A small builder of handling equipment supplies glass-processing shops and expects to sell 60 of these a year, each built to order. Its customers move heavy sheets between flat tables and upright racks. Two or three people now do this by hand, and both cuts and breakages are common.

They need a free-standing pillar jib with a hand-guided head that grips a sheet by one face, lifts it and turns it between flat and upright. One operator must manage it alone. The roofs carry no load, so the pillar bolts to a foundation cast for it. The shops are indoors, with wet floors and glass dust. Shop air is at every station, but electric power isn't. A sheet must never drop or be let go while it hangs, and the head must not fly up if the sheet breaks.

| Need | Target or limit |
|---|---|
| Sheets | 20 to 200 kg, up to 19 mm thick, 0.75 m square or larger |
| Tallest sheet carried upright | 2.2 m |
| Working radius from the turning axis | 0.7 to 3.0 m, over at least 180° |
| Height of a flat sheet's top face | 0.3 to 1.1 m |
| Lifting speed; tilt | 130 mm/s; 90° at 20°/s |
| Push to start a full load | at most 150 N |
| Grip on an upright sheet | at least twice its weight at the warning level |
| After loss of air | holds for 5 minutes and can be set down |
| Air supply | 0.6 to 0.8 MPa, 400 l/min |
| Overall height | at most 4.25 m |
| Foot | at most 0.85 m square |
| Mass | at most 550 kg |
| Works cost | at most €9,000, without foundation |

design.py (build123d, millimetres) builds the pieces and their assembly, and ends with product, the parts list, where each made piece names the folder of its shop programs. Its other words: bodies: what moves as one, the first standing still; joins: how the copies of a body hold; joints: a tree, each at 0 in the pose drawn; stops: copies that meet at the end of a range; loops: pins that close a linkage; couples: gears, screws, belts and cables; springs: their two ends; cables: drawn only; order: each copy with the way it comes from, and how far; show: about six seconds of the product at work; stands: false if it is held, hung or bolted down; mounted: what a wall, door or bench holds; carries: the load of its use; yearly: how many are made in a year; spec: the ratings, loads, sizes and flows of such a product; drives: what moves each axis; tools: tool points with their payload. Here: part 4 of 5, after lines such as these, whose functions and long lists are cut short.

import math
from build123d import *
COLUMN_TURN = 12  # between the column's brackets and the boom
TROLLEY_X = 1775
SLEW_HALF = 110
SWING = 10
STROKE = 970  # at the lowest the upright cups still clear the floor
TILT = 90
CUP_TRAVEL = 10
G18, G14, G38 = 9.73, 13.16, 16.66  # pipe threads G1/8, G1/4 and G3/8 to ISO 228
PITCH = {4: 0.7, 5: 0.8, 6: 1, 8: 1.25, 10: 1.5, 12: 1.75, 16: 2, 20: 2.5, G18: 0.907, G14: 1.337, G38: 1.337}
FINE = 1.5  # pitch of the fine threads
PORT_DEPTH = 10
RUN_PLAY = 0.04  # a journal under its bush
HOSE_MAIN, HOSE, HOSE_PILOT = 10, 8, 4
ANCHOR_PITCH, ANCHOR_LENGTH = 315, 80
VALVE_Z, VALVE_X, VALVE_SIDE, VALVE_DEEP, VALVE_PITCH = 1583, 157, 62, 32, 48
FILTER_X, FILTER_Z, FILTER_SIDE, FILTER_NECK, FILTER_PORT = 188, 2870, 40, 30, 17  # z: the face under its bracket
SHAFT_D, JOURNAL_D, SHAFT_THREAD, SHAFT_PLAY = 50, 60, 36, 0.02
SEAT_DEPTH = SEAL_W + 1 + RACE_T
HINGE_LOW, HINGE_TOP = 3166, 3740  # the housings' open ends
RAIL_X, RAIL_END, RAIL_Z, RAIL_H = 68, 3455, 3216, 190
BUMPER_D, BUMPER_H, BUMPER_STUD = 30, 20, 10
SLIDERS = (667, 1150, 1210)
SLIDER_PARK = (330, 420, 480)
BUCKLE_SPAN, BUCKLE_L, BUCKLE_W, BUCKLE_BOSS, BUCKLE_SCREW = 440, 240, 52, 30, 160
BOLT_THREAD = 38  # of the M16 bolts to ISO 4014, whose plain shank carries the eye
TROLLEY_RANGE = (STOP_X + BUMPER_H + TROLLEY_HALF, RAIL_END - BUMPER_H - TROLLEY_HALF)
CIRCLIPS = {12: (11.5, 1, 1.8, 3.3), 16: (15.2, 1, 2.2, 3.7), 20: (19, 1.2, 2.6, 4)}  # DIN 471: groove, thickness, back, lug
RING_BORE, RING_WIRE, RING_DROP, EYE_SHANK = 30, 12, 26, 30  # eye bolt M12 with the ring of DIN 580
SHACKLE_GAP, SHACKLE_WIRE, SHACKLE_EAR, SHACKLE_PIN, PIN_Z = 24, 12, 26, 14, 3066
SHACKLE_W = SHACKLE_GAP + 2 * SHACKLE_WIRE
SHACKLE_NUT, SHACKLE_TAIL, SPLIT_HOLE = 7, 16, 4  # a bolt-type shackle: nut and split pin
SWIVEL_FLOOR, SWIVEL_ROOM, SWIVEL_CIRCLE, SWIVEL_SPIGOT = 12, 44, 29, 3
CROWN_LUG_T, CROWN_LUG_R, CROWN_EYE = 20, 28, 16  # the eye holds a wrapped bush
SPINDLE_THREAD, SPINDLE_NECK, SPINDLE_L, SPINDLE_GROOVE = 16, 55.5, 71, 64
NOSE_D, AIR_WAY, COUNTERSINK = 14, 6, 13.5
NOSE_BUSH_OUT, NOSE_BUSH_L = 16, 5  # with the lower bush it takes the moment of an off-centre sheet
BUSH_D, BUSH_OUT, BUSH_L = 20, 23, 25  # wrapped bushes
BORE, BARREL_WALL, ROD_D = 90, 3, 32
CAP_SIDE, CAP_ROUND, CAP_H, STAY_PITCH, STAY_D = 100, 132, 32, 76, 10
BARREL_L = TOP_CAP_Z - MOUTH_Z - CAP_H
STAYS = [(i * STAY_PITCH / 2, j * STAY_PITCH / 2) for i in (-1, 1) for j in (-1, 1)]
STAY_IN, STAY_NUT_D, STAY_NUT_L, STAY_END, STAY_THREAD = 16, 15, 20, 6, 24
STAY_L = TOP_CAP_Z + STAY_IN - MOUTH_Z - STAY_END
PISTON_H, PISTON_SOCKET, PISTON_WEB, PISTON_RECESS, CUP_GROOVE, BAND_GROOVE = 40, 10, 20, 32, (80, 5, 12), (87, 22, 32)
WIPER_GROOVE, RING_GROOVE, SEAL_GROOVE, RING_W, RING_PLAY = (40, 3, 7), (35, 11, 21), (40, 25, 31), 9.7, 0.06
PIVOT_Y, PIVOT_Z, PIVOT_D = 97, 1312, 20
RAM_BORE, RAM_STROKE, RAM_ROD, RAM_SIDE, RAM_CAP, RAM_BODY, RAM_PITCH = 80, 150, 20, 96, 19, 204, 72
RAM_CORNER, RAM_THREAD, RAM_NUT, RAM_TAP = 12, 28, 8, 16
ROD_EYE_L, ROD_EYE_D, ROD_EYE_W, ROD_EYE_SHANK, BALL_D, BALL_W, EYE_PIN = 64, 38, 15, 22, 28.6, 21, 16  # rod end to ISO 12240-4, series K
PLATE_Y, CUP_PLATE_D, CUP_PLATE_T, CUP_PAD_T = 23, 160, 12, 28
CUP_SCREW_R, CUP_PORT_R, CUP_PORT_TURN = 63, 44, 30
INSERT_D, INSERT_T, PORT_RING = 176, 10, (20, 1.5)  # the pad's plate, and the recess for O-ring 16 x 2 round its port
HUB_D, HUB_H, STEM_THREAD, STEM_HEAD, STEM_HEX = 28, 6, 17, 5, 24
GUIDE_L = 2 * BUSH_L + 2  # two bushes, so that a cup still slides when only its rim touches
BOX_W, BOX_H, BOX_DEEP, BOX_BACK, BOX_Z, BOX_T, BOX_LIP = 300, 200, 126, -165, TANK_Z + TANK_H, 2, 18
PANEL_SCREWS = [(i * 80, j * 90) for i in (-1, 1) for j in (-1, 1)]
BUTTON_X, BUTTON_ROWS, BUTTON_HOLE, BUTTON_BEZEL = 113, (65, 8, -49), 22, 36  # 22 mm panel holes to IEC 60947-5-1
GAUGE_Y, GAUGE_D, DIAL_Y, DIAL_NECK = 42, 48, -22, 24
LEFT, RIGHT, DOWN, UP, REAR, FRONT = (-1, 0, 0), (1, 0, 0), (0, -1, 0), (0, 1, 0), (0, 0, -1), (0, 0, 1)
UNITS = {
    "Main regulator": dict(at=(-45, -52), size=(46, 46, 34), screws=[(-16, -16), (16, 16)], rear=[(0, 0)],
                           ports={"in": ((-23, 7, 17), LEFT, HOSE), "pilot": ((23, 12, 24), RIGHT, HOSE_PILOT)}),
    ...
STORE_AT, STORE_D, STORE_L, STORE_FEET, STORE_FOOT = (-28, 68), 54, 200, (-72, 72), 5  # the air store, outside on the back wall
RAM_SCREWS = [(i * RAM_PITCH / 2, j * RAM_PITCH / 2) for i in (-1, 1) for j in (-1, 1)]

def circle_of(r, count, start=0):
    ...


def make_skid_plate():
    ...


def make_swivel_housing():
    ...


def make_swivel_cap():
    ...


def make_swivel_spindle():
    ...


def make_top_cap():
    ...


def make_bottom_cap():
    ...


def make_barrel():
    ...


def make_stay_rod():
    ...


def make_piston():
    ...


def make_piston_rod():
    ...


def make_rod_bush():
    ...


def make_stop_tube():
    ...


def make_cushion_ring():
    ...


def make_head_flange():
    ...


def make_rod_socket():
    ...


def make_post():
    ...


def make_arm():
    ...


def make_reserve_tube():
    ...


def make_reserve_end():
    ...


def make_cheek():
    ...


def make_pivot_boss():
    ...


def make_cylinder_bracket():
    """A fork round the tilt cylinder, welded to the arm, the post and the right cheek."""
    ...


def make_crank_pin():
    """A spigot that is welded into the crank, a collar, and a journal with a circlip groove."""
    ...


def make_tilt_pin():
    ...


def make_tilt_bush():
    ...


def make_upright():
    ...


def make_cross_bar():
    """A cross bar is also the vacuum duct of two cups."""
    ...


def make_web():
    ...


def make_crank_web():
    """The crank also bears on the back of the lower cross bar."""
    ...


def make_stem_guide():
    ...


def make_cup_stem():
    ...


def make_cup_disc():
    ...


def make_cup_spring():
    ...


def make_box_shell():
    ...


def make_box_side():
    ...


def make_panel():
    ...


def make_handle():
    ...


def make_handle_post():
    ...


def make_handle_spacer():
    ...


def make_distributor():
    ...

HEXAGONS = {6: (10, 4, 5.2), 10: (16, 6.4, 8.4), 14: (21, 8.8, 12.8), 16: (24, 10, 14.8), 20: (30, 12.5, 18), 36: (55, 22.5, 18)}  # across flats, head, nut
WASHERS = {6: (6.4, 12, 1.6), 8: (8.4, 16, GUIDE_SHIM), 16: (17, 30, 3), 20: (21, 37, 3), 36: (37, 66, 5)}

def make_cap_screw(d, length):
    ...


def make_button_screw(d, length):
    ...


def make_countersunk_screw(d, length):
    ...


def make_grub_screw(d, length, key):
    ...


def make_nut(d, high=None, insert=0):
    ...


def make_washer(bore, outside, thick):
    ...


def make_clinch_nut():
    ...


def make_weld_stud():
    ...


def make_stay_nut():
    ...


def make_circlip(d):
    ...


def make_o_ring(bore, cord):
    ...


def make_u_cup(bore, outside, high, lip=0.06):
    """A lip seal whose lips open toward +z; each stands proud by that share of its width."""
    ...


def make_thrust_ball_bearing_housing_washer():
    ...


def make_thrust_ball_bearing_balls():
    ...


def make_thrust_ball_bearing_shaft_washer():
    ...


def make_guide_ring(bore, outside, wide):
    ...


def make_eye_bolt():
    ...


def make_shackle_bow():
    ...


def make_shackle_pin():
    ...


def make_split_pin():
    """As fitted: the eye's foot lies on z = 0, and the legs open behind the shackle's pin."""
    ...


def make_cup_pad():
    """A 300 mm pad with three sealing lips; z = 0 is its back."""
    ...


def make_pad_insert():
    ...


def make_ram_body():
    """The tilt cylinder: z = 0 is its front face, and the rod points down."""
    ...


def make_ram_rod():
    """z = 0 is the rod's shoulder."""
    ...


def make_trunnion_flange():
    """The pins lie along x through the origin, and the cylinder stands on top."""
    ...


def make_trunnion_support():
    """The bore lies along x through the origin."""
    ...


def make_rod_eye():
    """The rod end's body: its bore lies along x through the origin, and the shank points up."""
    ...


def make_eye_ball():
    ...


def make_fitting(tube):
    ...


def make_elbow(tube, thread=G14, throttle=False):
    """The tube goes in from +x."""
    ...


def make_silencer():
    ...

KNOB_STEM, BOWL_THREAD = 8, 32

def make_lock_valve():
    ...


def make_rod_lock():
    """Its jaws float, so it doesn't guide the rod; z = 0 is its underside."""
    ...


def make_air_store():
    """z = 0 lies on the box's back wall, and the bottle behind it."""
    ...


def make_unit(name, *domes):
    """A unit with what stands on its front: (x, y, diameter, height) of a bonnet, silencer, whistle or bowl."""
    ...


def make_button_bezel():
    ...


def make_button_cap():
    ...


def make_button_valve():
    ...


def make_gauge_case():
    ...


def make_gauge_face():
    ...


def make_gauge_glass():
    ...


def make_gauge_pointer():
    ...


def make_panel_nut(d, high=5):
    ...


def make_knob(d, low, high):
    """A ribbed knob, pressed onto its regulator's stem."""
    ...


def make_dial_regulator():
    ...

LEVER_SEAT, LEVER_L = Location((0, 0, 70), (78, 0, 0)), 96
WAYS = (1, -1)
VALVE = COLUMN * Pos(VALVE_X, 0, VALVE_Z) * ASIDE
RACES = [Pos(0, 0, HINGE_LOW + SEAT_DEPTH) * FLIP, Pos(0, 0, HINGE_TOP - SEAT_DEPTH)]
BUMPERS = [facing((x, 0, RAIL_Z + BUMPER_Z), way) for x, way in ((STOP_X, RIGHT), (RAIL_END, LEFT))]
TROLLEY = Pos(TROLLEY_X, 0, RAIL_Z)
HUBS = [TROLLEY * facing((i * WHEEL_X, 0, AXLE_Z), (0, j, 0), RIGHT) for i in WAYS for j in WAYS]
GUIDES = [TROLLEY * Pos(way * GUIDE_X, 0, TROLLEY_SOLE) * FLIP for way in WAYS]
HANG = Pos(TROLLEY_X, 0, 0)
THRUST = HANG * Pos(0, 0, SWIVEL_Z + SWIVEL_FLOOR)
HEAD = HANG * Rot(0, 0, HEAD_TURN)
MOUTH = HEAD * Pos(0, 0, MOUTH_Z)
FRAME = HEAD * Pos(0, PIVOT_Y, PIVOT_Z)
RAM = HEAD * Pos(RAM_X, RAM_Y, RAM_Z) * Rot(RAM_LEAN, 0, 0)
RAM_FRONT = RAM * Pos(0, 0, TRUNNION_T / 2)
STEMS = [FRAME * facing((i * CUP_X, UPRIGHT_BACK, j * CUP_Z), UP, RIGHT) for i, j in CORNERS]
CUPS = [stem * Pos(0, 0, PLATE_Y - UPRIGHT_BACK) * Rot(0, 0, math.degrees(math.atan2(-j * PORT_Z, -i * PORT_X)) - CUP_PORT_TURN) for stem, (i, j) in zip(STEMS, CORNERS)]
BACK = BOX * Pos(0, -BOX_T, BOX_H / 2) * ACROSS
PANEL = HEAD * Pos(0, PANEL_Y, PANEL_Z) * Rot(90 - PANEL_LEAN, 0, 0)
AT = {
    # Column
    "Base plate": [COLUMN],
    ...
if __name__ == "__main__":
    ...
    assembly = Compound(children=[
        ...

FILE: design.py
        *[at * make_skid_plate() for at in AT["Skid plate"]],  # Skid plate
        *[at * make_eye_bolt() for at in AT["Eye bolt"]],  # Eye bolt
        *[at * make_shackle_bow() for at in AT["Shackle"]],  # Shackle
        *[at * make_shackle_pin() for at in AT["Shackle pin"]],  # Shackle pin
        *[at * make_nut(SHACKLE_PIN, SHACKLE_NUT) for at in AT["Shackle nut"]],  # Shackle nut
        *[at * make_split_pin() for at in AT["Split pin"]],  # Split pin
        *[at * make_swivel_cap() for at in AT["Swivel cap"]],  # Swivel cap
        *[at * make_washer(SHACKLE_PIN, CROWN_EYE, CROWN_LUG_T) for at in AT["Lug bush"]],  # Lug bush
        *[at * make_swivel_housing() for at in AT["Swivel housing"]],  # Swivel housing
        *[at * make_cap_screw(6, 35) for at in AT["Swivel screw"]],  # Swivel screw
        *[at * make_fitting(HOSE_MAIN) for at in AT["Swivel fitting"]],  # Swivel fitting
        *[at * make_washer(BUSH_D, BUSH_OUT, SWIVEL_FLOOR - 2) for at in AT["Swivel bush"]],  # Swivel bush
        *[at * make_washer(NOSE_D, NOSE_BUSH_OUT, NOSE_BUSH_L) for at in AT["Nose bush"]],  # Nose bush
        *[at * make_thrust_ball_bearing_housing_washer() for at in AT["Thrust housing washer"]],  # Thrust housing washer
        *[at * make_thrust_ball_bearing_balls() for at in AT["Thrust balls"]],  # Thrust balls
        *[at * make_thrust_ball_bearing_shaft_washer() for at in AT["Thrust shaft washer"]],  # Thrust shaft washer
        *[at * make_washer(*WASHERS[SPINDLE_THREAD]) for at in AT["Spindle washer"]],  # Spindle washer
        *[at * make_nut(SPINDLE_THREAD, insert=4.8) for at in AT["Spindle nut"]],  # Spindle nut
        *[at * make_swivel_spindle() for at in AT["Swivel spindle"]],  # Swivel spindle
        *[at * make_countersunk_screw(6, 20) for at in AT["Spindle screw"]],  # Spindle screw
        *[at * make_o_ring(10, 2) for at in AT["Nose O-ring"]],  # Nose O-ring
        *[at * make_o_ring(12, 2) for at in AT["Flange O-ring"]],  # Flange O-ring
        *[at * make_top_cap() for at in AT["Top cap"]],  # Top cap
        *[at * make_barrel() for at in AT["Barrel"]],  # Barrel
        *[at * make_bottom_cap() for at in AT["Bottom cap"]],  # Bottom cap
        *[at * make_o_ring(85, 2.5) for at in AT["Cap O-ring"]],  # Cap O-ring
        *[at * make_stay_rod() for at in AT["Stay rod"]],  # Stay rod
        *[at * make_stay_nut() for at in AT["Stay nut"]],  # Stay nut
        *[at * make_rod_bush() for at in AT["Rod bush"]],  # Rod bush
        *[at * make_u_cup(ROD_D, WIPER_GROOVE[0], WIPER_GROOVE[2] - WIPER_GROOVE[1]) for at in AT["Rod wiper"]],  # Rod wiper
        *[at * make_guide_ring(ROD_D + RING_PLAY, RING_GROOVE[0], RING_W) for at in AT["Rod guide ring"]],  # Rod guide ring
        *[at * make_u_cup(ROD_D, SEAL_GROOVE[0], SEAL_GROOVE[2] - SEAL_GROOVE[1] - 0.5, lip=0.105) for at in AT["Rod seal"]],  # Rod seal
        *[at * make_stop_tube() for at in AT["Stop tube"]],  # Stop tube
        *[at * make_cushion_ring() for at in AT["Cushion ring"]],  # Cushion ring
        *[at * make_silencer() for at in AT["Silencer"]],  # Silencer
        *[at * make_elbow(HOSE) for at in AT["Cap elbow"]],  # Cap elbow
        *[at * make_lock_valve() for at in AT["Lock valve"]],  # Lock valve
        *[at * make_rod_lock() for at in AT["Rod lock"]],  # Rod lock
        *[at * make_cap_screw(8, 50) for at in AT["Rod lock screw"]],  # Rod lock screw
        *[at * make_piston() for at in AT["Piston"]],  # Piston
        *[at * make_u_cup(CUP_GROOVE[0], BORE, CUP_GROOVE[2] - CUP_GROOVE[1] - 0.5) for at in AT["Piston seal"]],  # Piston seal
        *[at * make_guide_ring(BAND_GROOVE[0], BORE - RUN_PLAY, BAND_GROOVE[2] - BAND_GROOVE[1]) for at in AT["Guide band"]],  # Guide band
        *[at * make_o_ring(18, 1.5) for at in AT["Piston O-ring"]],  # Piston O-ring
        *[at * make_washer(*WASHERS[16]) for at in AT["Piston washer"]],  # Piston washer
        *[at * make_cap_screw(16, 35) for at in AT["Piston screw"]],  # Piston screw
        *[at * make_piston_rod() for at in AT["Piston rod"]],  # Piston rod
        *[at * make_head_flange() for at in AT["Head flange"]],  # Head flange
        *[at * make_rod_socket() for at in AT["Rod socket"]],  # Rod socket
        *[at * make_cap_screw(16, 45) for at in AT["Head screw"]],  # Head screw
        *[at * make_post() for at in AT["Post"]],  # Post
        *[at * make_arm() for at in AT["Arm"]],  # Arm
        *[at * make_reserve_tube() for at in AT["Reserve tube"]],  # Reserve tube
        *[at * make_reserve_end() for at in AT["Reserve end"]],  # Reserve end
        *[at * make_weld_stud() for at in AT["Weld stud"]],  # Weld stud
        *[at * make_fitting(HOSE) for at in AT["Reserve fitting"]],  # Reserve fitting
        *[at * make_cheek() for at in AT["Cheek"]],  # Cheek
        *[at * make_pivot_boss() for at in AT["Pivot boss"]],  # Pivot boss
        *[at * make_tilt_pin() for at in AT["Tilt pin"]],  # Tilt pin
        *[at * make_grub_screw(8, 10, 4) for at in AT["Pin set screw"]],  # Pin set screw
        *[at * make_circlip(PIVOT_D) for at in AT["Tilt circlip"]],  # Tilt circlip
        *[at * make_cylinder_bracket() for at in AT["Cylinder bracket"]],  # Cylinder bracket
        *[at * make_trunnion_support() for at in AT["Trunnion support"]],  # Trunnion support
        *[at * make_cap_screw(10, 40) for at in AT["Support screw"]],  # Support screw
        *[at * make_circlip(EYE_PIN) for at in AT["Pin circlip"]],  # Pin circlip
        *[at * make_trunnion_flange() for at in AT["Trunnion flange"]],  # Trunnion flange
        *[at * make_cap_screw(10, 30) for at in AT["Trunnion screw"]],  # Trunnion screw
        *[at * make_ram_body() for at in AT["Tilt cylinder"]],  # Tilt cylinder
        *[at * make_elbow(HOSE, G18, throttle=True) for at in AT["Throttle"]],  # Throttle
        *[at * make_ram_rod() for at in AT["Tilt rod"]],  # Tilt rod
        *[at * make_nut(16, RAM_NUT) for at in AT["Tilt rod nut"]],  # Tilt rod nut
        *[at * make_rod_eye() for at in AT["Rod eye"]],  # Rod eye
        *[at * make_eye_ball() for at in AT["Eye ball"]],  # Eye ball
        *[at * make_upright() for at in AT["Upright"]],  # Upright
        *[at * make_cross_bar() for at in AT["Cross bar"]],  # Cross bar
        *[at * make_web() for at in AT["Web"]],  # Web
        *[at * make_crank_web() for at in AT["Crank web"]],  # Crank web
        *[at * make_crank_pin() for at in AT["Crank pin"]],  # Crank pin
        *[at * make_tilt_bush() for at in AT["Tilt bush"]],  # Tilt bush
        *[at * make_fitting(HOSE) for at in AT["Bar fitting"]],  # Bar fitting
        *[at * make_elbow(HOSE) for at in AT["Bar elbow"]],  # Bar elbow
        *[at * make_stem_guide() for at in AT["Stem guide"]],  # Stem guide
        *[at * make_washer(BUSH_D, BUSH_OUT, BUSH_L) for at in AT["Stem bush"]],  # Stem bush
        *[at * make_cup_stem() for at in AT["Cup stem"]],  # Cup stem
        *[at * make_cup_spring() for at in AT["Cup spring"]],  # Cup spring
        *[at * make_cup_disc() for at in AT["Cup disc"]],  # Cup disc

        *[at * make_o_ring(16, 2) for at in AT["Port O-ring"]],  # Port O-ring
        *[at * make_cup_pad() for at in AT["Cup pad"]],  # Cup pad
        *[at * make_pad_insert() for at in AT["Pad insert"]],  # Pad insert
        *[at * make_button_screw(8, 20) for at in AT["Pad screw"]],  # Pad screw
        *[at * make_elbow(HOSE) for at in AT["Cup elbow"]],  # Cup elbow
        *[at * make_box_shell() for at in AT["Box shell"]],  # Box shell
        *[at * make_box_side() for at in AT["Box side"]],  # Box side
        *[at * make_clinch_nut() for at in AT["Clinch nut"]],  # Clinch nut
        *[at * make_washer(*WASHERS[6]) for at in AT["Stud washer"]],  # Stud washer
        *[at * make_nut(6, insert=1.8) for at in AT["Stud nut"]],  # Stud nut
        *[at * make_distributor() for at in AT["Distributor"]],  # Distributor
        *[at * make_grub_screw(G18, 8, 5) for at in AT["Distributor plug"]],  # Distributor plug
        *[at * make_fitting(HOSE) for at in AT["Distributor fitting"]],  # Distributor fitting
        *[at * make_fitting(HOSE_PILOT) for at in AT["Pilot fitting"]],  # Pilot fitting
        *[at * make_unit("Main regulator", (0, 0, 34, 16)) for at in AT["Main regulator"]],  # Main regulator
        *[at * make_unit("Ejector", (-8, 0, 16, 14)) for at in AT["Ejector"]],  # Ejector
        *[at * make_unit("Tilt valve", (24, 0, 12, 10)) for at in AT["Tilt valve"]],  # Tilt valve
        *[at * make_unit("Empty regulator", (0, 0, 22, 20)) for at in AT["Empty regulator"]],  # Empty regulator
        *[at * make_unit("Selector") for at in AT["Selector"]],  # Selector
        *[at * make_unit("Vacuum switch", (6, -6, 14, 14)) for at in AT["Vacuum switch"]],  # Vacuum switch
        *[at * make_unit("Suction valve") for at in AT["Suction valve"]],  # Suction valve
        *[at * make_unit("Vacuum filter", (0, 0, 28, 30)) for at in AT["Vacuum filter"]],  # Vacuum filter
        *[at * make_unit("Load valve") for at in AT["Load valve"]],  # Load valve
        *[at * make_unit("Shuttle valve") for at in AT["Shuttle valve"]],  # Shuttle valve
        *[at * make_button_screw(4, 8) for at in AT["Unit screw"]],  # Unit screw
        *[at * make_fitting(HOSE) for at in AT["Wall fitting"]],  # Wall fitting
        *[at * make_fitting(HOSE_PILOT) for at in AT["Wall pilot fitting"]],  # Wall pilot fitting
        *[at * make_air_store() for at in AT["Air store"]],  # Air store
        *[at * make_button_screw(4, 8) for at in AT["Store screw"]],  # Store screw
        *[at * make_panel() for at in AT["Panel"]],  # Panel
        *[at * make_button_screw(4, 8) for at in AT["Panel screw"]],  # Panel screw
        *[at * make_button_bezel() for at in AT["Button bezel"]],  # Button bezel
        *[at * make_button_cap() for at in AT["Red button"]],  # Red button
        *[at * make_button_cap() for at in AT["Green button"]],  # Green button
        *[at * make_button_valve() for at in AT["Button valve"]],  # Button valve
        *[at * make_gauge_case() for at in AT["Vacuum gauge"]],  # Vacuum gauge
        *[at * make_gauge_face() for at in AT["Gauge face"]],  # Gauge face
        *[at * make_gauge_pointer() for at in AT["Gauge pointer"]],  # Gauge pointer
        *[at * make_gauge_glass() for at in AT["Gauge glass"]],  # Gauge glass
        *[at * make_panel_nut(GAUGE_D) for at in AT["Gauge nut"]],  # Gauge nut
        *[at * make_dial_regulator() for at in AT["Load regulator"]],  # Load regulator
        *[at * make_knob(DIAL_NECK - 1, 7, 26) for at in AT["Load dial"]],  # Load dial
        *[at * make_panel_nut(DIAL_NECK) for at in AT["Dial nut"]],  # Dial nut
        *[at * make_handle() for at in AT["Handle"]],  # Handle
        *[at * make_handle_post() for at in AT["Handle post"]],  # Handle post
        *[at * make_button_screw(6, 25) for at in AT["Post screw"]],  # Post screw
        *[at * make_handle_spacer() for at in AT["Handle spacer"]],  # Handle spacer
        *[at * make_button_screw(6, 50) for at in AT["Handle screw"]],  # Handle screw
        *[at * make_nut(6, insert=1.8) for at in AT["Handle nut"]],  # Handle nut
    ])


# ================================================================ The product
def copies(*names):
    return [f"{name}-{k + 1}" for name in names for k in range(len(AT[name]))]


def spot(frame, *at):
    return [round(v, 3) for v in (frame * Pos(*at)).position]


def heading(frame, way):
    return [round(v, 12) for v in ((frame * Pos(*way)).position - frame.position).normalized()]


def made(material, finish, *names, **more):
    return {name: {"folder": name.lower().replace(" ", "_"), "material": material, "finish": finish, **more} for name in names}


def standard(size, *names, **more):
    return {name: {"bought": size, **more} for name in names}


def bought(what, material, finish, grams, *names, **more):
    return standard(what, *names, material=material, finish=finish, grams=grams, **more)


def thread(male, d, start, end, pitch=None):
    return {"male": male, "d": d, "pitch": pitch or PITCH[d], "from": list(start), "to": list(end)}


def male(d, low, high, pitch=None):
    return [thread(True, d, (0, 0, high), (0, 0, low), pitch)]


def female(d, low, high, pitch=None, at=((0, 0),)):
    return [thread(False, d, (x, y, low), (x, y, high), pitch) for x, y in at]


def port(d, at, way, depth=PORT_DEPTH):
    return thread(False, d, at, Vector(at) + Vector(way) * depth)


def air_piece(name, what, grams):
    unit = UNITS[name]
    return bought(what, ALLOY, "aluminium", grams, name, threads=female(4, 0, 8, at=unit["screws"]) + female(G14, 0, PORT_DEPTH, at=unit["rear"]) + female(5, 0, 6, at=unit.get("pilots", [])))


STEEL, STRONG, ALLOY, SHEET_STEEL = "mild steel S235", "structural steel S355", "aluminium 6061-T6", "steel DC01"
BLUE, YELLOW, RED, ZINC, BLACK = "#2f4fa5 paint", "#f2a02c paint", "#ee4a2c paint", "zinc steel", "blackened steel"
BUCKLE = "turnbuckle M20, eye and eye, with lock nuts, forged grade 8, 50 kN working load"
HAND_VALVE = "3/2 rotary hand valve G1/4 with detent and exhaust, 10 bar"
FILTER_UNIT = "filter regulator G1/4 with gauge, back-flow valve and automatic drain, 10 bar"
TAPER, BALL_THRUST = "taper roller bearing 30210 with steel cage, 50 x 90 x 21.75", "thrust ball bearing 51104, 20 x 35 x 10"
RAM_UNIT = "compact air cylinder 80 x 150, double-acting, with elastic cushions and an extended rod M16 x 1.5, 10 bar"
ROD_END = "female rod end M16 x 1.5, right-hand, bore 16, PTFE-lined, 28.5 kN"
SHACKLE = "long D shackle 12 mm, bolt type with M14 pin and nut, stainless 316, 1000 kg"
BUFFER, PAD = "rubber buffer mount 30 x 20 M8, one stud", "suction pad 300 mm, nitrile, three lips, with its tapped insert"
PUSH, VACUUM_GAUGE = "push-button operator 22 mm, flush, spring return", "vacuum gauge 50 mm, 0 to -100 kPa, panel mount"
LOAD_UNIT = "precision air regulator, 0.05 to 8 bar, panel mount, with locking knob"

PIECES = {
    **made(STEEL, BLUE, "Base plate", "Column tube", "Gusset", "Top plate", "Lower bracket", "Bracket rib", "Lifting loop", "Valve pad", "Keeper"),
    **made(STRONG, BLUE, "Stop block"),
    **made(STRONG, YELLOW, "Stop lug", folder="stop_block"),
    **made(STEEL, "black paint", "Regulator bracket"),
    **made("steel C45", BLACK, "Slew shaft"),
    **made("steel C45", ZINC, "Seal spacer", "Axle", "Swivel spindle", "Tilt pin"),
    **made(STRONG, YELLOW, "Hinge tube", "Bearing housing", "Root plate", "Tie lug", "Tip lug", "Tie tube", "Fork plate", "Fork filler", "Root sleeve", "Cheek", "Crank web",
           "Cylinder bracket", "Crank pin"),
    **made(STEEL, YELLOW, "Stop disc", "Root floor", "Far rail half", "Near rail half", "Rail sleeve", "End cap", "Stop bar", "Head flange", "Rod socket", "Post", "Arm",
           "Reserve tube", "Reserve end", "Pivot boss", "Upright", "Cross bar", "Web", "Stem guide", "Handle post"),
    **made(STEEL, ZINC, "Wheel spacer"),
    **made(SHEET_STEEL, ZINC, "Root shim"),
    **made(STEEL, BLACK, "Trolley body", "Skid plate"),
    **made(STEEL, RED, "Swivel cap", "Swivel housing"),
    **made("acetal (POM)", "black plastic", "Hose slider"),
    **made("PA6", "white plastic", "Wheel"),
    **made(ALLOY, "#8e8e92 paint", "Top cap", threads=female(STAY_D, 0, STAY_IN + 3, at=STAYS)),
    **made(ALLOY, "#8e8e92 paint", "Bottom cap"),
    **made(ALLOY, "aluminium", "Piston", "Stop tube", "Distributor"),
    **made(ALLOY, "aluminium", "Cup disc", threads=female(16, -HUB_H, CUP_PLATE_T)),
    **made("steel C45", ZINC, "Stay rod", threads=male(STAY_D, 0, STAY_THREAD) + male(STAY_D, STAY_L - STAY_THREAD, STAY_L)),
    **made("steel C45", ZINC, "Cup stem", threads=male(16, GUIDE_L + CUP_TRAVEL + 4, GUIDE_L + CUP_TRAVEL + STEM_THREAD)),
    **made("alloy steel 42CrMo4", "chrome", "Piston rod"),
    **made("phosphor bronze", "bronze", "Rod bush", "Tilt bush"),
    **made("rubber NBR", "black rubber", "Cushion ring"),
    **made("spring steel", ZINC, "Cup spring"),
    **made(SHEET_STEEL, "#9a9a9c paint", "Box shell", "Box side"),
    **made(SHEET_STEEL, "#6a6a70 paint", "Panel"),
    **made("stainless steel 304", "stainless steel", "Handle", "Handle spacer"),
    # Fasteners
    **bought("cast-in anchor bolt M20 x 580, grade 8.8, the end above the floor", "steel", BLACK, 200, "Anchor", threads=male(20, 0, ANCHOR_LENGTH)),
    **standard("ISO7089 M20", "Anchor washer", finish=BLACK),
    **standard("ISO4032 M20", "Anchor nut", finish=BLACK),
    **standard("ISO4762 M5x40", "Valve screw"),
    **standard("ISO7380 M5x12", "Bracket screw"),
    **standard("ISO7380 M5x10", "Clip screw"),
    **bought("plain washer 37 x 66 x 5, 300 HV", "steel", BLACK, 92, "Slew washer"),
    **bought("self-locking thin nut M36 x 1.5, 55 across flats, 26 high", "steel", BLACK, 280, "Slew nut", threads=female(SHAFT_THREAD, 0, HEXAGONS[SHAFT_THREAD][2], FINE)),
    **standard("ISO7380 M8x20", "Keeper screw", finish=BLACK),
    **standard("ISO4017 M10x30", "End cap bolt"),
    **standard("ISO4017 M16x140", "Root bolt", finish=BLACK),
    **bought("hexagon bolt ISO 4014 M16 x 70, grade 8.8", "steel", BLACK, 142, "Lug bolt", threads=male(16, -70, BOLT_THREAD - 70)),
    **bought("hexagon bolt ISO 4014 M16 x 90, grade 8.8", "steel", BLACK, 173, "Fork bolt", threads=male(16, -90, BOLT_THREAD - 90)),
    **bought("shim washer DIN 988, 16 x 22 x 0.5", "steel", "bright steel", 0.7, "Eye shim"),
    **standard("ISO7089 M16", "Bolt washer", "Spindle washer", "Piston washer"),
    **standard("ISO10511 M16", "Bolt nut"),
    **standard("ISO7089 M8", "Guide shim", "Keeper washer"),
    **standard("ISO4762 M8x20", "Guide screw", finish=BLACK),
    **standard("ISO4762 M6x35", "Swivel screw"),
    **standard("ISO10511 M16x1.5", "Spindle nut"),
    **standard("ISO10642 M6x20", "Spindle screw"),
    **bought("tie-rod sleeve nut M10 with hexagon socket", "steel", ZINC, 15, "Stay nut", threads=female(STAY_D, 5, STAY_NUT_L)),
    **standard("ISO4762 M16x35", "Piston screw"),
    **standard("ISO4762 M16x45", "Head screw"),
    **bought("weld stud M6 x 12, ISO 13918 PT, steel 4.8, copper plated", "steel", "copper", 3, "Weld stud", threads=male(6, 2, 12)),
    **standard("ISO4026 M8x10", "Pin set screw"),
    **standard("ISO4762 M8x50", "Rod lock screw"),
    **standard("ISO4762 M10x30", "Trunnion screw"),
    **standard("ISO4762 M10x40", "Support screw"),
    **standard("ISO4035 M16x1.5", "Tilt rod nut"),
    **standard("ISO7380 M8x20", "Pad screw", finish=BLACK),
    **standard("ISO7089 M6", "Stud washer"),
    **standard("ISO7040 M6", "Stud nut", "Handle nut"),
    **standard("ISO7380 M4x8", "Unit screw", "Store screw", "Panel screw"),
    **standard("CLINCH M4", "Clinch nut"),
    **standard("ISO7380 M6x25", "Post screw"),
    **standard("ISO7380 M6x50", "Handle screw"),
    **{name: piece for name, d, grams in (("Axle circlip", 12, 0.5), ("Pin circlip", 16, 0.8), ("Tilt circlip", 20, 1.3)) for name, piece in
       bought(f"shaft circlip DIN 471 {d} x {CIRCLIPS[d][1]}, groove {CIRCLIPS[d][0]} x {CIRCLIPS[d][1] + 0.1:.1f}", "spring steel", BLACK, grams, name, flexible=True).items()},
    # Rigging
    **bought(BUCKLE, "steel", ZINC, 660, "Turnbuckle", threads=female(20, -BUCKLE_L / 2, BUCKLE_BOSS - BUCKLE_L / 2) + female(20, BUCKLE_L / 2 - BUCKLE_BOSS, BUCKLE_L / 2)),
    **bought(BUCKLE, "steel", ZINC, 480, "Turnbuckle eye", threads=male(20, 40, BUCKLE_SCREW)),
    **bought(BUCKLE, "steel", ZINC, 36, "Turnbuckle nut", threads=female(20, 0, 10)),
    **bought("lifting eye bolt M12 x 30, forged grade 8, 1000 kg, zinc-plated", "steel", ZINC, 170, "Eye bolt", threads=male(12, -EYE_SHANK, 0)),
    **bought(SHACKLE + ", bow", "stainless steel 316", "stainless steel", 260, "Shackle"),
    **bought(SHACKLE + ", pin", "stainless steel 316", "stainless steel", 102, "Shackle pin", threads=male(SHACKLE_PIN, -SHACKLE_W - SHACKLE_TAIL, 3 - SHACKLE_W, 2)),
    **bought(SHACKLE + ", nut", "stainless steel 316", "stainless steel", 12, "Shackle nut", threads=female(SHACKLE_PIN, 0, SHACKLE_NUT, 2)),
    **bought("opened split pin ISO1234 4 x 25, in 14 mm pin, stainless 316", "stainless steel 316", "stainless steel", 2.9, "Split pin", set=True),
    **bought(BUFFER, "steel", ZINC, 15, "Bumper plate", threads=male(8, -BUMPER_STUD, 0)),
    **bought(BUFFER, "rubber", "black rubber", 15, "Bumper"),
    # Bearings and seals
    **bought(TAPER, "bearing steel 100Cr6", "ground steel", 200, "Slew cone"),
    **bought(TAPER, "bearing steel 100Cr6", "ground steel", 162, "Slew rollers"),
    **bought(TAPER, "bearing steel 100Cr6", "ground steel", 178, "Slew cup"),
    **bought("rotary shaft seal 60 x 90 x 10, type A, nbr", "rubber NBR", "black rubber", 45, "Lip seal"),
    **bought("long grease nipple M10 x 1.5, straight", "steel", BLACK, 22, "Grease nipple", threads=male(10, -8, 0)),
    **standard("BEARING 6201", "Wheel bearing inner", "Wheel bearing outer"),
    **standard("BEARING 608", "Guide bearing inner", "Guide bearing outer"),
    **bought(BALL_THRUST, "bearing steel 100Cr6", "ground steel", 14.4, "Thrust housing washer"),
    **bought(BALL_THRUST, "bearing steel 100Cr6", "bright steel", 9.8, "Thrust balls"),
    **bought(BALL_THRUST, "bearing steel 100Cr6", "ground steel", 14.8, "Thrust shaft washer"),
    **bought("wrapped composite bush 14 x 16 x 5", "steel", "bronze", 2, "Nose bush"),
    **bought("wrapped composite bush 14 x 16 x 20", "steel", "bronze", 7, "Lug bush"),
    **bought("wrapped composite bush 20 x 23 x 10", "steel", "bronze", 8, "Swivel bush"),
    **bought("wrapped composite bush 20 x 23 x 25", "steel", "bronze", 19, "Stem bush"),
    **bought(ROD_END, "steel", ZINC, 157, "Rod eye", threads=female(16, ROD_EYE_L - RAM_THREAD, ROD_EYE_L, FINE)),
    **bought(ROD_END, "bearing steel 100Cr6", "chrome", 53, "Eye ball"),
    **bought("front trunnion flange for an 80 mm air cylinder, cast steel, with 20 mm pins", "steel", ZINC, 1150, "Trunnion flange"),
    **bought("trunnion support for a 20 mm pin, with a lined bore", ALLOY, YELLOW, 100, "Trunnion support"),
    **standard("ORING 10x2", "Nose O-ring"),
    **standard("ORING 12x2", "Flange O-ring"),
    **standard("ORING 16x2", "Port O-ring"),
    **standard("ORING 85x2.5", "Cap O-ring"),
    **standard("ORING 18x1.5", "Piston O-ring"),
    **bought("rod wiper 32 x 40 x 4, nitrile", "rubber NBR", "black rubber", 2, "Rod wiper"),
    **bought("pneumatic rod seal 32 x 40 x 5.5, nitrile, 16 bar", "rubber NBR", "black rubber", 3, "Rod seal"),
    **bought("split rod guide ring 32 x 35 x 9.7, bronze-filled PTFE", "PTFE", "brown plastic", 4, "Rod guide ring", flexible=True),
    **bought("pneumatic piston U-cup 90 x 80 x 6.5, nitrile, low friction, 16 bar", "rubber NBR", "black rubber", 8, "Piston seal"),
    **bought("split piston guide ring 90 x 87 x 10, PTFE", "PTFE", "brown plastic", 11, "Guide band", flexible=True),
    # Air and vacuum
    **bought(f"pneumatic cylinder tube 90 H11 x 96, honed and anodised, cut to {BARREL_L}", "aluminium 6063-T6", "aluminium", 2980, "Barrel"),
    **bought(HAND_VALVE, ALLOY, "#e6e4dc paint", 380, "Hand valve", threads=[port(G14, (0, way * VALVE_SIDE / 2, VALVE_DEEP / 2), (0, -way, 0)) for way in WAYS]),
    **bought(HAND_VALVE, "bakelite", "black plastic", 45, "Valve hub", threads=[thread(False, 8, *[spot(LEVER_SEAT, 0, 0, z) for z in (10, 20)])]),
    **bought(HAND_VALVE, "steel", "chrome", 34, "Valve lever", threads=male(8, 10, 20) + male(8, LEVER_L - 12, LEVER_L)),
    **bought(HAND_VALVE, "bakelite", "black plastic", 12, "Valve ball", threads=female(8, LEVER_L - 12, LEVER_L)),
    **bought(FILTER_UNIT, ALLOY, "#77777c paint", 150, "Filter regulator",
             threads=male(FILTER_NECK, 2, 12, FINE) + female(BOWL_THREAD, -2 * FILTER_PORT, 7 - 2 * FILTER_PORT, FINE) + [port(G18, (0, -FILTER_SIDE / 2, -FILTER_PORT), UP, 8)]
             + [port(G14, (way * FILTER_SIDE / 2, 0, -FILTER_PORT), (-way, 0, 0)) for way in WAYS]),
    **bought(FILTER_UNIT, "PC", "#d8d4d4 plastic", 60, "Filter bowl", threads=male(BOWL_THREAD, -2 * FILTER_PORT, 6 - 2 * FILTER_PORT, FINE)),
    **bought(FILTER_UNIT, "acetal (POM)", "black plastic", 25, "Filter knob"),
    **bought(FILTER_UNIT, "steel", "white paint", 60, "Filter gauge", threads=male(G18, -6, 0)),
    **bought("panel nut M30 x 1.5", "acetal (POM)", "black plastic", 3, "Filter nut", threads=female(FILTER_NECK, 0, 5, FINE)),
    **bought("P-clip for 10 mm hose, zinc-plated", "steel", ZINC, 5, "Hose clip"),
    **bought("push-in pneumatic fitting G1/4, 10 mm tube, straight, 10 bar", "brass", "nickel", 26, "Valve fitting", "Filter fitting", "Swivel fitting", threads=male(G14, -7, 0)),
    **bought("push-in pneumatic fitting G1/4, 8 mm tube, straight, 10 bar", "brass", "nickel", 22, "Reserve fitting", "Bar fitting", "Distributor fitting", "Wall fitting", threads=male(G14, -7, 0)),
    **bought("push-in pneumatic fitting M5, 4 mm tube, straight, 10 bar", "brass", "nickel", 5, "Pilot fitting", "Wall pilot fitting", threads=male(5, -4, 0)),
    **bought("compact swivel elbow G1/4, push-in for 10 mm tube, 10 bar", "brass", "black plastic", 26, "Filter elbow", threads=male(G14, -7, 0)),
    **bought("compact swivel elbow G1/4, push-in for 8 mm tube, 10 bar", "brass", "nickel", 24, "Cap elbow", "Bar elbow", "Cup elbow", threads=male(G14, -7, 0)),
    **bought("one-way throttle elbow G1/8, 8 mm tube, swivelling, 10 bar", "brass", "nickel", 30, "Throttle", threads=male(G18, -7, 0)),
    **bought("sintered silencer G1/4", "brass", "brass", 12, "Silencer", threads=male(G14, -7, 0)),
    **bought("screw plug DIN906 R1/8", "steel", ZINC, 4, "Distributor plug", threads=male(G18, -8, 0)),
    **bought("pilot-operated check valve G3/8 with two-way throttle, sensing port and through supply port, 8 and 4 mm tubes, 10 bar", ALLOY, "aluminium", 150, "Lock valve", threads=male(G38, -9, 0)),
    **bought("one-way rod lock for a 32 mm rod, spring-applied, air-released, with floating jaws and quick exhaust, 5 kN", ALLOY, YELLOW, 1300, "Rod lock"),
    **bought("air reservoir 0.4 l with a non-return valve in its inlet and two feet, 4 mm tubes, 10 bar", ALLOY, "aluminium", 320, "Air store", threads=female(4, -8, 0, at=[(x, 0) for x in STORE_FEET])),
    **bought(RAM_UNIT, ALLOY, "aluminium", 1750, "Tilt cylinder",
             threads=female(10, 0, RAM_TAP, at=RAM_SCREWS) + [port(G18, (0, -RAM_SIDE / 2, z), UP, 14) for z in (RAM_CAP / 2, RAM_BODY - RAM_CAP / 2)]),
    **bought(RAM_UNIT, "steel C45", "chrome", 780, "Tilt rod", threads=male(16, -RAM_THREAD, 0, FINE)),
    **bought(PAD, "rubber NBR", "#77787f rubber", 850, "Cup pad"),
    **bought(PAD, ALLOY, "aluminium", 650, "Pad insert", threads=female(8, 0, INSERT_T, at=circle_of(CUP_SCREW_R, 6))),
    **air_piece("Main regulator", "air-piloted precision regulator G1/4, high relief flow, 10 bar", 260),
    **air_piece("Ejector", "vacuum ejector with non-return valve, air-saving cut-out and silencer, 6 bar, -85 kPa", 130),
    **air_piece("Tilt valve", "5/3 air-piloted valve G1/4, closed centre, with silencer, 10 bar", 160),
    **air_piece("Empty regulator", "precision air regulator, 0.05 to 2 bar, preset", 110),
    **air_piece("Selector", "3/2 air-piloted selector valve, spring return, 10 bar", 90),
    **air_piece("Vacuum switch", "vacuum-operated 5/2 valve for two supplies, with a twin outlet and a whistle on the other, switching at -60 kPa", 90),
    **air_piece("Load valve", "pressure-operated 5/2 sequence valve for two supplies, with twin outlets, adjustable from 0.5 to 2 bar, 10 bar", 110),
    **air_piece("Shuttle valve", "block of two shuttle valves in series, with an outlet after each, 10 bar", 60),
    **air_piece("Suction valve", "3/2 air-piloted vacuum valve, bistable", 110),
    **air_piece("Vacuum filter", "vacuum filter with two G1/4 outlets", 120),
    **bought(PUSH, "zinc", "chrome", 30, "Button bezel", threads=male(BUTTON_HOLE, -12, -1, 1)),
    **bought(PUSH, "PC", "#d8323c plastic", 3, "Red button"),
    **bought(PUSH, "PC", "#2f6f5a plastic", 3, "Green button"),
    **bought("3/2 valve body for a 22 mm operator, normally closed, with open exhaust, 4 mm tubes, 10 bar", ALLOY, "aluminium", 70, "Button valve", threads=female(BUTTON_HOLE, -13, -BOX_T, 1)),
    **bought(VACUUM_GAUGE, "steel", "chrome", 85, "Vacuum gauge", threads=male(GAUGE_D, -14, -1, FINE)),
    **bought(VACUUM_GAUGE, ALLOY, "#dfe8ee paint", 4, "Gauge face"),
    **bought(VACUUM_GAUGE, ALLOY, "black paint", 0.2, "Gauge pointer"),
    **bought(VACUUM_GAUGE, "PC", "clear", 3, "Gauge glass"),
    **bought("panel nut M48 x 1.5", "acetal (POM)", "black plastic", 5, "Gauge nut", threads=female(GAUGE_D, 0, 5, FINE)),
    **bought(LOAD_UNIT, ALLOY, "aluminium", 130, "Load regulator", threads=male(DIAL_NECK, -1, 7, FINE)),
    **bought(LOAD_UNIT, "acetal (POM)", "#55555a plastic", 10, "Load dial"),
    **bought("panel nut M24 x 1.5", "acetal (POM)", "#55555a plastic", 2, "Dial nut", threads=female(DIAL_NECK, 0, 5, FINE)),
}

BODIES = {
    "column": ["Column tube-1"],
    "lever": copies("Valve hub", "Valve lever", "Valve ball"),
    "boom": copies("Hinge tube", "Bearing housing", "Slew cup", "Lip seal", "Stop disc", "Stop lug", "Root plate", "Root shim", "Root floor", "Tie lug", "Far rail half", "Near rail half", "Rail sleeve", "Tip lug",
                   "End cap", "End cap bolt", "Stop bar", "Root sleeve", "Bumper plate", "Bumper", "Root bolt", "Lug bolt", "Fork bolt", "Bolt washer", "Bolt nut", "Turnbuckle",
                   "Turnbuckle eye", "Turnbuckle nut", "Tie tube", "Fork plate", "Fork filler", "Eye shim") + ["Hose clip-3", "Clip screw-3"],
    **{f"rollers {k}": [f"Slew rollers-{k}"] for k in range(1, len(RACES) + 1)},
    **{f"slider {k}": [f"Hose slider-{k}"] for k in range(1, len(SLIDERS) + 1)},
    "trolley": copies("Trolley body", "Axle", "Wheel spacer", "Wheel bearing inner", "Axle circlip", "Guide shim", "Guide bearing inner", "Guide screw", "Skid plate", "Eye bolt", "Shackle", "Shackle pin",
                      "Shackle nut", "Split pin"),
    **{f"wheel {k}": [f"Wheel-{k}", f"Wheel bearing outer-{k}"] for k in range(1, len(HUBS) + 1)},
    **{f"guide {k}": [f"Guide bearing outer-{k}"] for k in range(1, len(GUIDES) + 1)},
    "hanger": copies("Swivel cap", "Lug bush", "Swivel housing", "Swivel screw", "Swivel fitting", "Swivel bush", "Nose bush", "Thrust housing washer"),
    "balls": copies("Thrust balls"),
    "barrel": copies("Thrust shaft washer", "Spindle washer", "Spindle nut", "Swivel spindle", "Spindle screw", "Nose O-ring", "Flange O-ring", "Top cap", "Barrel", "Bottom cap", "Cap O-ring", "Stay rod",
                     "Stay nut", "Rod bush", "Rod wiper", "Rod guide ring", "Rod seal", "Stop tube", "Silencer", "Cap elbow", "Lock valve", "Rod lock", "Rod lock screw") + ["Cushion ring-1"],
    "head": copies("Piston", "Piston seal", "Guide band", "Piston O-ring", "Piston washer", "Piston screw", "Piston rod", "Head flange", "Rod socket", "Head screw", "Post", "Arm", "Reserve tube", "Reserve end",
                   "Weld stud", "Reserve fitting", "Cheek", "Pivot boss", "Tilt pin", "Pin set screw", "Tilt circlip", "Cylinder bracket", "Trunnion support", "Support screw",
                   *list(AT)[list(AT).index("Box shell"):]) + ["Cushion ring-2"],
    "ram": copies("Trunnion flange", "Trunnion screw", "Tilt cylinder", "Throttle"),
    "ram rod": copies("Tilt rod", "Tilt rod nut", "Rod eye"),
    "frame": copies("Upright", "Cross bar", "Web", "Crank web", "Crank pin", "Eye ball", "Pin circlip", "Tilt bush", "Bar fitting", "Bar elbow", "Stem guide", "Stem bush", "Cup spring"),
    **{f"cup {k}": [f"{name}-{k}" for name in ("Cup stem", "Cup disc", "Port O-ring", "Cup pad", "Pad insert", "Cup elbow")] + copies("Pad screw")[6 * k - 6:6 * k] for k in range(1, len(CUPS) + 1)},
}


def joined(how, one, *others):
    """Joins one copy to all copies of the other pieces, or to single copies."""
    return [[copy, one, how] for other in others for copy in (copies(other) if other in AT else [other])]


def paired(how, one, other):
    return [[a, b, how] for a, b in zip(copies(one), copies(other))]


JOINS = [
    *joined("weld", "Base plate-1", "Column tube", "Gusset"),
    *joined("weld", "Column tube-1", "Gusset", "Top plate", "Lower bracket", "Bracket rib", "Valve pad"),
    *joined("weld", "Top plate-1", "Stop block", "Lifting loop"),
    *joined("weld", "Lower bracket-1", "Bracket rib"),
    *joined("weld", "Hinge tube-1", "Bearing housing", "Root plate", "Tie lug"),
    *joined("weld", "Bearing housing-2", "Stop disc"),
    *joined("weld", "Stop disc-1", "Stop lug"),
    *joined("weld", "Root floor-1", "Root plate"),
    *paired("press", "Slew cup", "Bearing housing"),
    *paired("press", "Lip seal", "Bearing housing"),
    *joined("weld", "Far rail half-1", "Near rail half", "Tip lug", "Rail sleeve-1", "Rail sleeve-2"),
    *joined("weld", "Near rail half-1", "Tip lug", "Rail sleeve-3", "Rail sleeve-4"),
    *joined("weld", "Stop bar-1", "Root sleeve"),
    *joined("weld", "Tie tube-1", "Fork plate", "Fork filler"),
    *[[plate, filler, "weld"] for plate, filler in zip(copies("Fork plate"), 2 * copies("Fork filler"))],
    *paired("snap", "Wheel bearing outer", "Wheel"),
    *[[clip, f"Axle-{k // 2 + 1}", "snap"] for k, clip in enumerate(copies("Axle circlip"))],
    *paired("press", "Swivel bush", "Swivel housing"),
    *joined("press", "Swivel cap-1", "Nose bush", "Lug bush"),
    *paired("rests", "Thrust housing washer", "Swivel housing"),
    *joined("press", "Rod bush-1", "Bottom cap", "Stop tube"),
    ["Cushion ring-1", "Stop tube-1", "glue"],
    ["Cushion ring-2", "Piston-1", "glue"],
    *joined("weld", "Head flange-1", "Rod socket", "Post"),
    *joined("weld", "Post-1", "Arm", "Cheek"),
    *joined("weld", "Reserve tube-1", "Arm", "Reserve end", "Weld stud", "Handle post"),
    *joined("weld", "Pivot boss-1", "Cheek"),
    *joined("weld", "Cylinder bracket-1", "Arm", "Post", "Cheek-1"),
    *[join for bar in copies("Cross bar") for join in joined("weld", bar, "Upright", "Web", "Crank web")],
    *paired("weld", "Crank pin", "Crank web"),
    ["Tilt bush-1", "Crank web-1", "press"],
    ["Tilt bush-2", "Web-1", "press"],
    *[[guide, upright, "weld"] for guide, upright in zip(copies("Stem guide"), 2 * copies("Upright"))],
    *[[bush, guide, "press"] for bush, guide in zip(copies("Stem bush"), 2 * copies("Stem guide"))],
    *joined("weld", "Box shell-1", "Box side"),
    *joined("press", "Box shell-1", "Clinch nut"),
    *paired("press", "Filter knob", "Filter regulator"),
    *paired("press", "Load dial", "Load regulator"),
    *paired("press", "Gauge pointer", "Gauge face"),
    *joined("press", "Vacuum gauge-1", "Gauge face", "Gauge glass"),
    *paired("linked", "Shackle", "Eye bolt"),
]


def joint(name, kind, on, moves, frame, axis, span=None, **more):
    return {"name": name, "type": kind, "on": on, "moves": moves, "at": spot(frame, 0, 0, 0), "axis": heading(frame, axis), **({"range": list(span)} if span else {}), **more}


SLEW_RANGE = (COLUMN_TURN - SLEW_HALF, COLUMN_TURN + SLEW_HALF)
TRAVEL = [x - TROLLEY_X for x in TROLLEY_RANGE]
SLIDER_RATIOS = [(park - x) / TRAVEL[0] for x, park in zip(SLIDERS, SLIDER_PARK)]
JOINTS = [
    joint("slew", "hinge", "column", "boom", Pos(0, 0, HINGE_LOW + SEAT_DEPTH), FRONT, SLEW_RANGE),
    joint("traverse", "slide", "boom", "trolley", TROLLEY, RIGHT, TRAVEL),
    # The shackle also rocks across in the eye bolt's ring, and only the weight ends either swing
    joint("swing", "hinge", "trolley", "hanger", HANG * Pos(0, 0, PIN_Z), UP, (-SWING, SWING), holds_by="load"),
    joint("swivel", "hinge", "hanger", "barrel", THRUST, FRONT),
    # The round rod could also turn in its seals, and nothing meets if it does, but the swivel turns more easily
    joint("lift", "slide", "barrel", "head", MOUTH, FRONT, (-STROKE, 0)),
    joint("tilt", "hinge", "head", "frame", FRAME, LEFT, (0, TILT)),
    joint("ram swing", "hinge", "head", "ram", RAM, RIGHT),
    joint("ram stroke", "slide", "ram", "ram rod", RAM_FRONT, FRONT),
    joint("air supply", "hinge", "column", "lever", VALVE, FRONT, (0, 90), holds_by=["Hand valve-1", "Valve hub-1"]),
    # The round stems could also turn, as far as their hoses let them
    *[joint(f"cup {k} yield", "slide", "frame", f"cup {k}", stem, REAR, (0, CUP_TRAVEL)) for k, stem in enumerate(STEMS, 1)],
    *[joint(f"rollers {k} run", "hinge", "column", f"rollers {k}", race, FRONT) for k, race in enumerate(RACES, 1)],
    joint("balls run", "hinge", "hanger", "balls", THRUST, FRONT),
    *[joint(f"wheel {k} roll", "hinge", "trolley", f"wheel {k}", Pos(hub.position), UP) for k, hub in enumerate(AT["Wheel"], 1)],
    *[joint(f"guide {k} roll", "hinge", "trolley", f"guide {k}", guide, FRONT) for k, guide in enumerate(AT["Guide bearing outer"], 1)],
    *[joint(f"slider {k} run", "slide", "boom", f"slider {k}", Pos(x, 0, RAIL_Z), RIGHT) for k, x in enumerate(SLIDERS, 1)],
]


def put(name, travel, way=FRONT, frame=None):
    """Steps that put all copies of a piece, or one; way is in the copy's own axes unless a frame is given."""
    steps = {}
    for copy in copies(name) if name in AT else [name]:
        piece, _, k = copy.rpartition("-")
        steps.setdefault(tuple(heading(frame or AT[piece][int(k) - 1], way)), []).append(copy)
    return [{"put": together, "from": list(toward), "travel": travel} for toward, together in steps.items()]


def unit(names, travel, way, frame, k=None):
    """One step that puts the parts of a bought unit; k picks one of several."""
    return [{"put": [f"{name}-{k}" for name in names] if k else copies(*names), "from": heading(frame, way), "travel": travel}]


def steer(names, frame, *moves):
    """One step with several straight moves, from its place outward."""
    return [{"put": names, "path": [[Vector(move).length * v for v in heading(frame, move)] for move in moves]}]


def first(*names):
    return [{"put": list(names)}]


def group(name, *steps):
    return [{"group": name, "steps": [step for some in steps for step in some]}]


def bring(name, travel, way, frame):
    return [{"put": ["@" + name], "from": heading(frame, way), "travel": travel}]


WORLD = Pos(0, 0, 0)
COLUMN_STEPS = group(
    "column", first("Base plate-1"), put("Column tube", 50), put("Gusset", 50, (1, 1, 0)), put("Lower bracket", 150, RIGHT), put("Bracket rib", 100, (1, -1, 0)), put("Top plate", 50),
    put("Stop block", 30, REAR), put("Lifting loop", 30), put("Valve pad", 40, UP))
HINGE_STEPS = group(
    "hinge", first("Hinge tube-1"), put("Bearing housing", 30, REAR), put("Stop disc", 60), put("Stop lug", 30), put("Root plate-1", 40), put("Root floor", 120, UP),
    put("Root plate-2", 40, REAR), put("Tie lug", 80, RIGHT),
    *[unit(["Slew cup", "Slew rollers", "Slew cone"], 50, FRONT, race, k) for k, race in enumerate(RACES, 1)], put("Lip seal", 20), put("Seal spacer", 30, REAR),
    put("Hose clip-3", 20), put("Clip screw-3", 20))
RAIL_STEPS = group(
    "rail", first("Far rail half-1"), put("Near rail half", 50, DOWN), put("Tip lug", 30, UP), put("Rail sleeve-1", 30, FRONT, WORLD), put("Rail sleeve-4", 30, FRONT, WORLD),
    put("Rail sleeve-2", 30, UP, WORLD), put("Rail sleeve-3", 30, DOWN, WORLD),
    group("stop bar", first("Stop bar-1"), put("Root sleeve", 70), unit(["Bumper plate", "Bumper"], 20, FRONT, BUMPERS[0], 1)), bring("stop bar", 460, LEFT, WORLD))
TIE_STEPS = group("tie", first("Tie tube-1"), put("Fork filler", 20, LEFT), put("Fork plate-1", 20), put("Fork plate-2", 20), put("Fork plate-3", 20, REAR), put("Fork plate-4", 20, REAR))
TROLLEY_STEPS = group(
    "trolley", first("Trolley body-1"), put("Axle", 50), put("Wheel spacer", 30),
    *[step for k, hub in enumerate(HUBS, 1) for step in (
        group(f"wheel {k}", first(f"Wheel-{k}"), unit(["Wheel bearing inner", "Wheel bearing outer"], 20, FRONT, hub, k)), bring(f"wheel {k}", 25, FRONT, hub))],
    put("Axle circlip", 10), put("Guide shim", 20), *[unit(["Guide bearing inner", "Guide bearing outer"], 20, FRONT, guide, k) for k, guide in enumerate(GUIDES, 1)],
    put("Guide screw", 30), put("Skid plate", 20), put("Eye bolt", 40))
CYLINDER_STEPS = [
    group("bottom cap", first("Bottom cap-1"), put("Rod bush", 50), put("Rod seal", 40, REAR), put("Rod guide ring", 25, REAR), put("Rod wiper", 15), put("Stop tube", 25), put("Cushion ring-1", 15),
          put("Cap O-ring-1", 250), put("Lock valve", 20)),
    group("piston", first("Piston-1"), put("Piston seal", 20), put("Guide band", 30), put("Piston O-ring", 20, REAR), put("Piston rod", 20, REAR), put("Piston washer", 30), put("Piston screw", 60),
          put("Cushion ring-2", 15)),
    group("top cap", first("Top cap-1"), put("Flange O-ring", 15), put("Swivel spindle", 15), put("Spindle screw", 70), put("Cap O-ring-2", 15, REAR), put("Silencer", 15), put("Cap elbow", 15),
          group("swivel housing", first("Swivel housing-1"), put("Swivel bush", 50)), bring("swivel housing", 75, FRONT, WORLD),
          unit(["Thrust housing washer", "Thrust balls", "Thrust shaft washer"], 60, FRONT, WORLD), put("Spindle washer", 50), put("Spindle nut", 45), put("Nose O-ring", 15),
          group("swivel cap", first("Swivel cap-1"), put("Nose bush", 15, REAR), put("Lug bush", 30)), bring("swivel cap", 25, FRONT, WORLD), put("Swivel screw", 70), put("Swivel fitting", 15)),
    first("@piston"), bring("bottom cap", 410, REAR, WORLD), put("Barrel", BARREL_L + 20), bring("top cap", 30, FRONT, WORLD),
    put("Stay rod", STAY_L, REAR), put("Stay nut", 30, REAR), put("Rod lock", 130, REAR), put("Rod lock screw", 130)]
HEAD_STEPS = group(
    "head", first("Head flange-1"), put("Rod socket", 80), put("Post", 70, REAR), put("Arm", 30), put("Reserve tube", 30, LEFT), put("Reserve end", 20), put("Weld stud", 20),
    put("Handle post", 20), put("Cheek-1", 20), put("Cheek-2", 20, REAR), put("Pivot boss", 90), put("Cylinder bracket", 60, (1, -1, 1)))
FRAME_STEPS = group(
    "frame", first("Cross bar-1"), put("Web", 20, DOWN), put("Crank web", 20, DOWN), put("Cross bar-2", 20, UP), put("Upright-1", 20, RIGHT), put("Upright-2", 20, LEFT),
    put("Stem guide", 40, REAR), put("Crank pin", 20), put("Tilt bush", 20, REAR), *[put(bush, 35, REAR if k < len(STEMS) else FRONT) for k, bush in enumerate(copies("Stem bush"))],
    put("Bar fitting", 15), put("Bar elbow", 12), put("Cup spring", 50),
    *[step for k, cup in enumerate(CUPS, 1) for step in (
        group(f"cup {k}", first(f"Cup disc-{k}"), put(f"Port O-ring-{k}", 10), unit(["Cup pad", "Pad insert"], 20, FRONT, cup, k),
              [{"put": copies("Pad screw")[6 * k - 6:6 * k], "from": heading(cup, REAR), "travel": 30}], put(f"Cup elbow-{k}", 15)),
        bring(f"cup {k}", 40, FRONT, cup))],
    put("Cup stem", 90, REAR))
RAM_STEPS = group(
    "ram", first("Tilt cylinder-1", "Tilt rod-1"), put("Trunnion flange", 220, REAR), put("Trunnion screw", 40), put("Throttle", 15), put("Tilt rod nut", 35, REAR),
    put("Trunnion support-1", 25, RIGHT), put("Trunnion support-2", 25, LEFT))
BOX_STEPS = group(
    "box", first("Box shell-1"), *[steer([nut], PANEL, (0, 0, -5), (0, -20 * math.copysign(1, y), 0), (0, 0, 30)) for nut, (x, y) in zip(copies("Clinch nut"), PANEL_SCREWS)],
    put("Box side-1", 20), put("Box side-2", 20, REAR),
    group("distributor", first("Distributor-1"), put("Distributor plug", 15), put("Distributor fitting", 15), put("Pilot fitting", 10)),
    *[steer([copy], BACK, (0, 0, 20), (0, aside, 0), (0, 0, 130)) for copy, aside in (("@distributor", 7), ("Selector-1", -10), ("Vacuum switch-1", -10), ("Vacuum filter-1", 12))],
    *[put(name, 140) for name in ("Main regulator", "Ejector", "Tilt valve", "Empty regulator", "Suction valve", "Load valve", "Shuttle valve")], put("Unit screw", 15), put("Wall fitting", 15),
    put("Wall pilot fitting", 15), put("Air store", 20, REAR), put("Store screw", 15))
PANEL_STEPS = group(
    "panel", first("Panel-1"),
    *[[{"put": [f"Button bezel-{k}", cap], "from": heading(PANEL, FRONT), "travel": 20}] for k, cap in enumerate(copies("Red button", "Green button"), 1)], put("Button valve", 20, REAR),
    unit(["Vacuum gauge", "Gauge face", "Gauge pointer", "Gauge glass"], 50, FRONT, PANEL), put("Gauge nut", 45), unit(["Load regulator", "Load dial"], 35, REAR, PANEL), put("Dial nut", 35))
GRIPPER_STEPS = group(
    "gripper", HEAD_STEPS, first("@head"), FRAME_STEPS, bring("frame", 150, UP, HEAD), steer(["Tilt pin-1"], HEAD, (114.5, 0, 0), (0, 120, 0)), put("Tilt circlip", 12), put("Pin set screw", 15),
    unit(["Rod eye", "Eye ball"], 30, RIGHT, HEAD), put("Pin circlip", 10), RAM_STEPS, bring("ram", 240, FRONT, RAM), put("Support screw", 50))
LIFTER_STEPS = group(
    "lifter", *CYLINDER_STEPS, GRIPPER_STEPS, bring("gripper", 200, REAR, WORLD), put("Head screw", 240), put("Reserve fitting", 15),
    BOX_STEPS, bring("box", 40, FRONT, WORLD), *[steer([copy], HEAD, (0, 0, 11), (0, -20, 0), (0, 0, 14), (0, -130, 0)) for copy in copies("Stud washer", "Stud nut")],
    put("Handle", 160), put("Post screw", 45), put("Handle spacer", 40, FRONT, WORLD), put("Handle screw", 60),
    *[steer([nut], PANEL, (-12 * way, 0, 0), (0, -20, 0), (0, 0, 90)) for nut, way in zip(copies("Handle nut"), WAYS)],
    PANEL_STEPS, bring("panel", 60, FRONT, PANEL), put("Panel screw", 15))
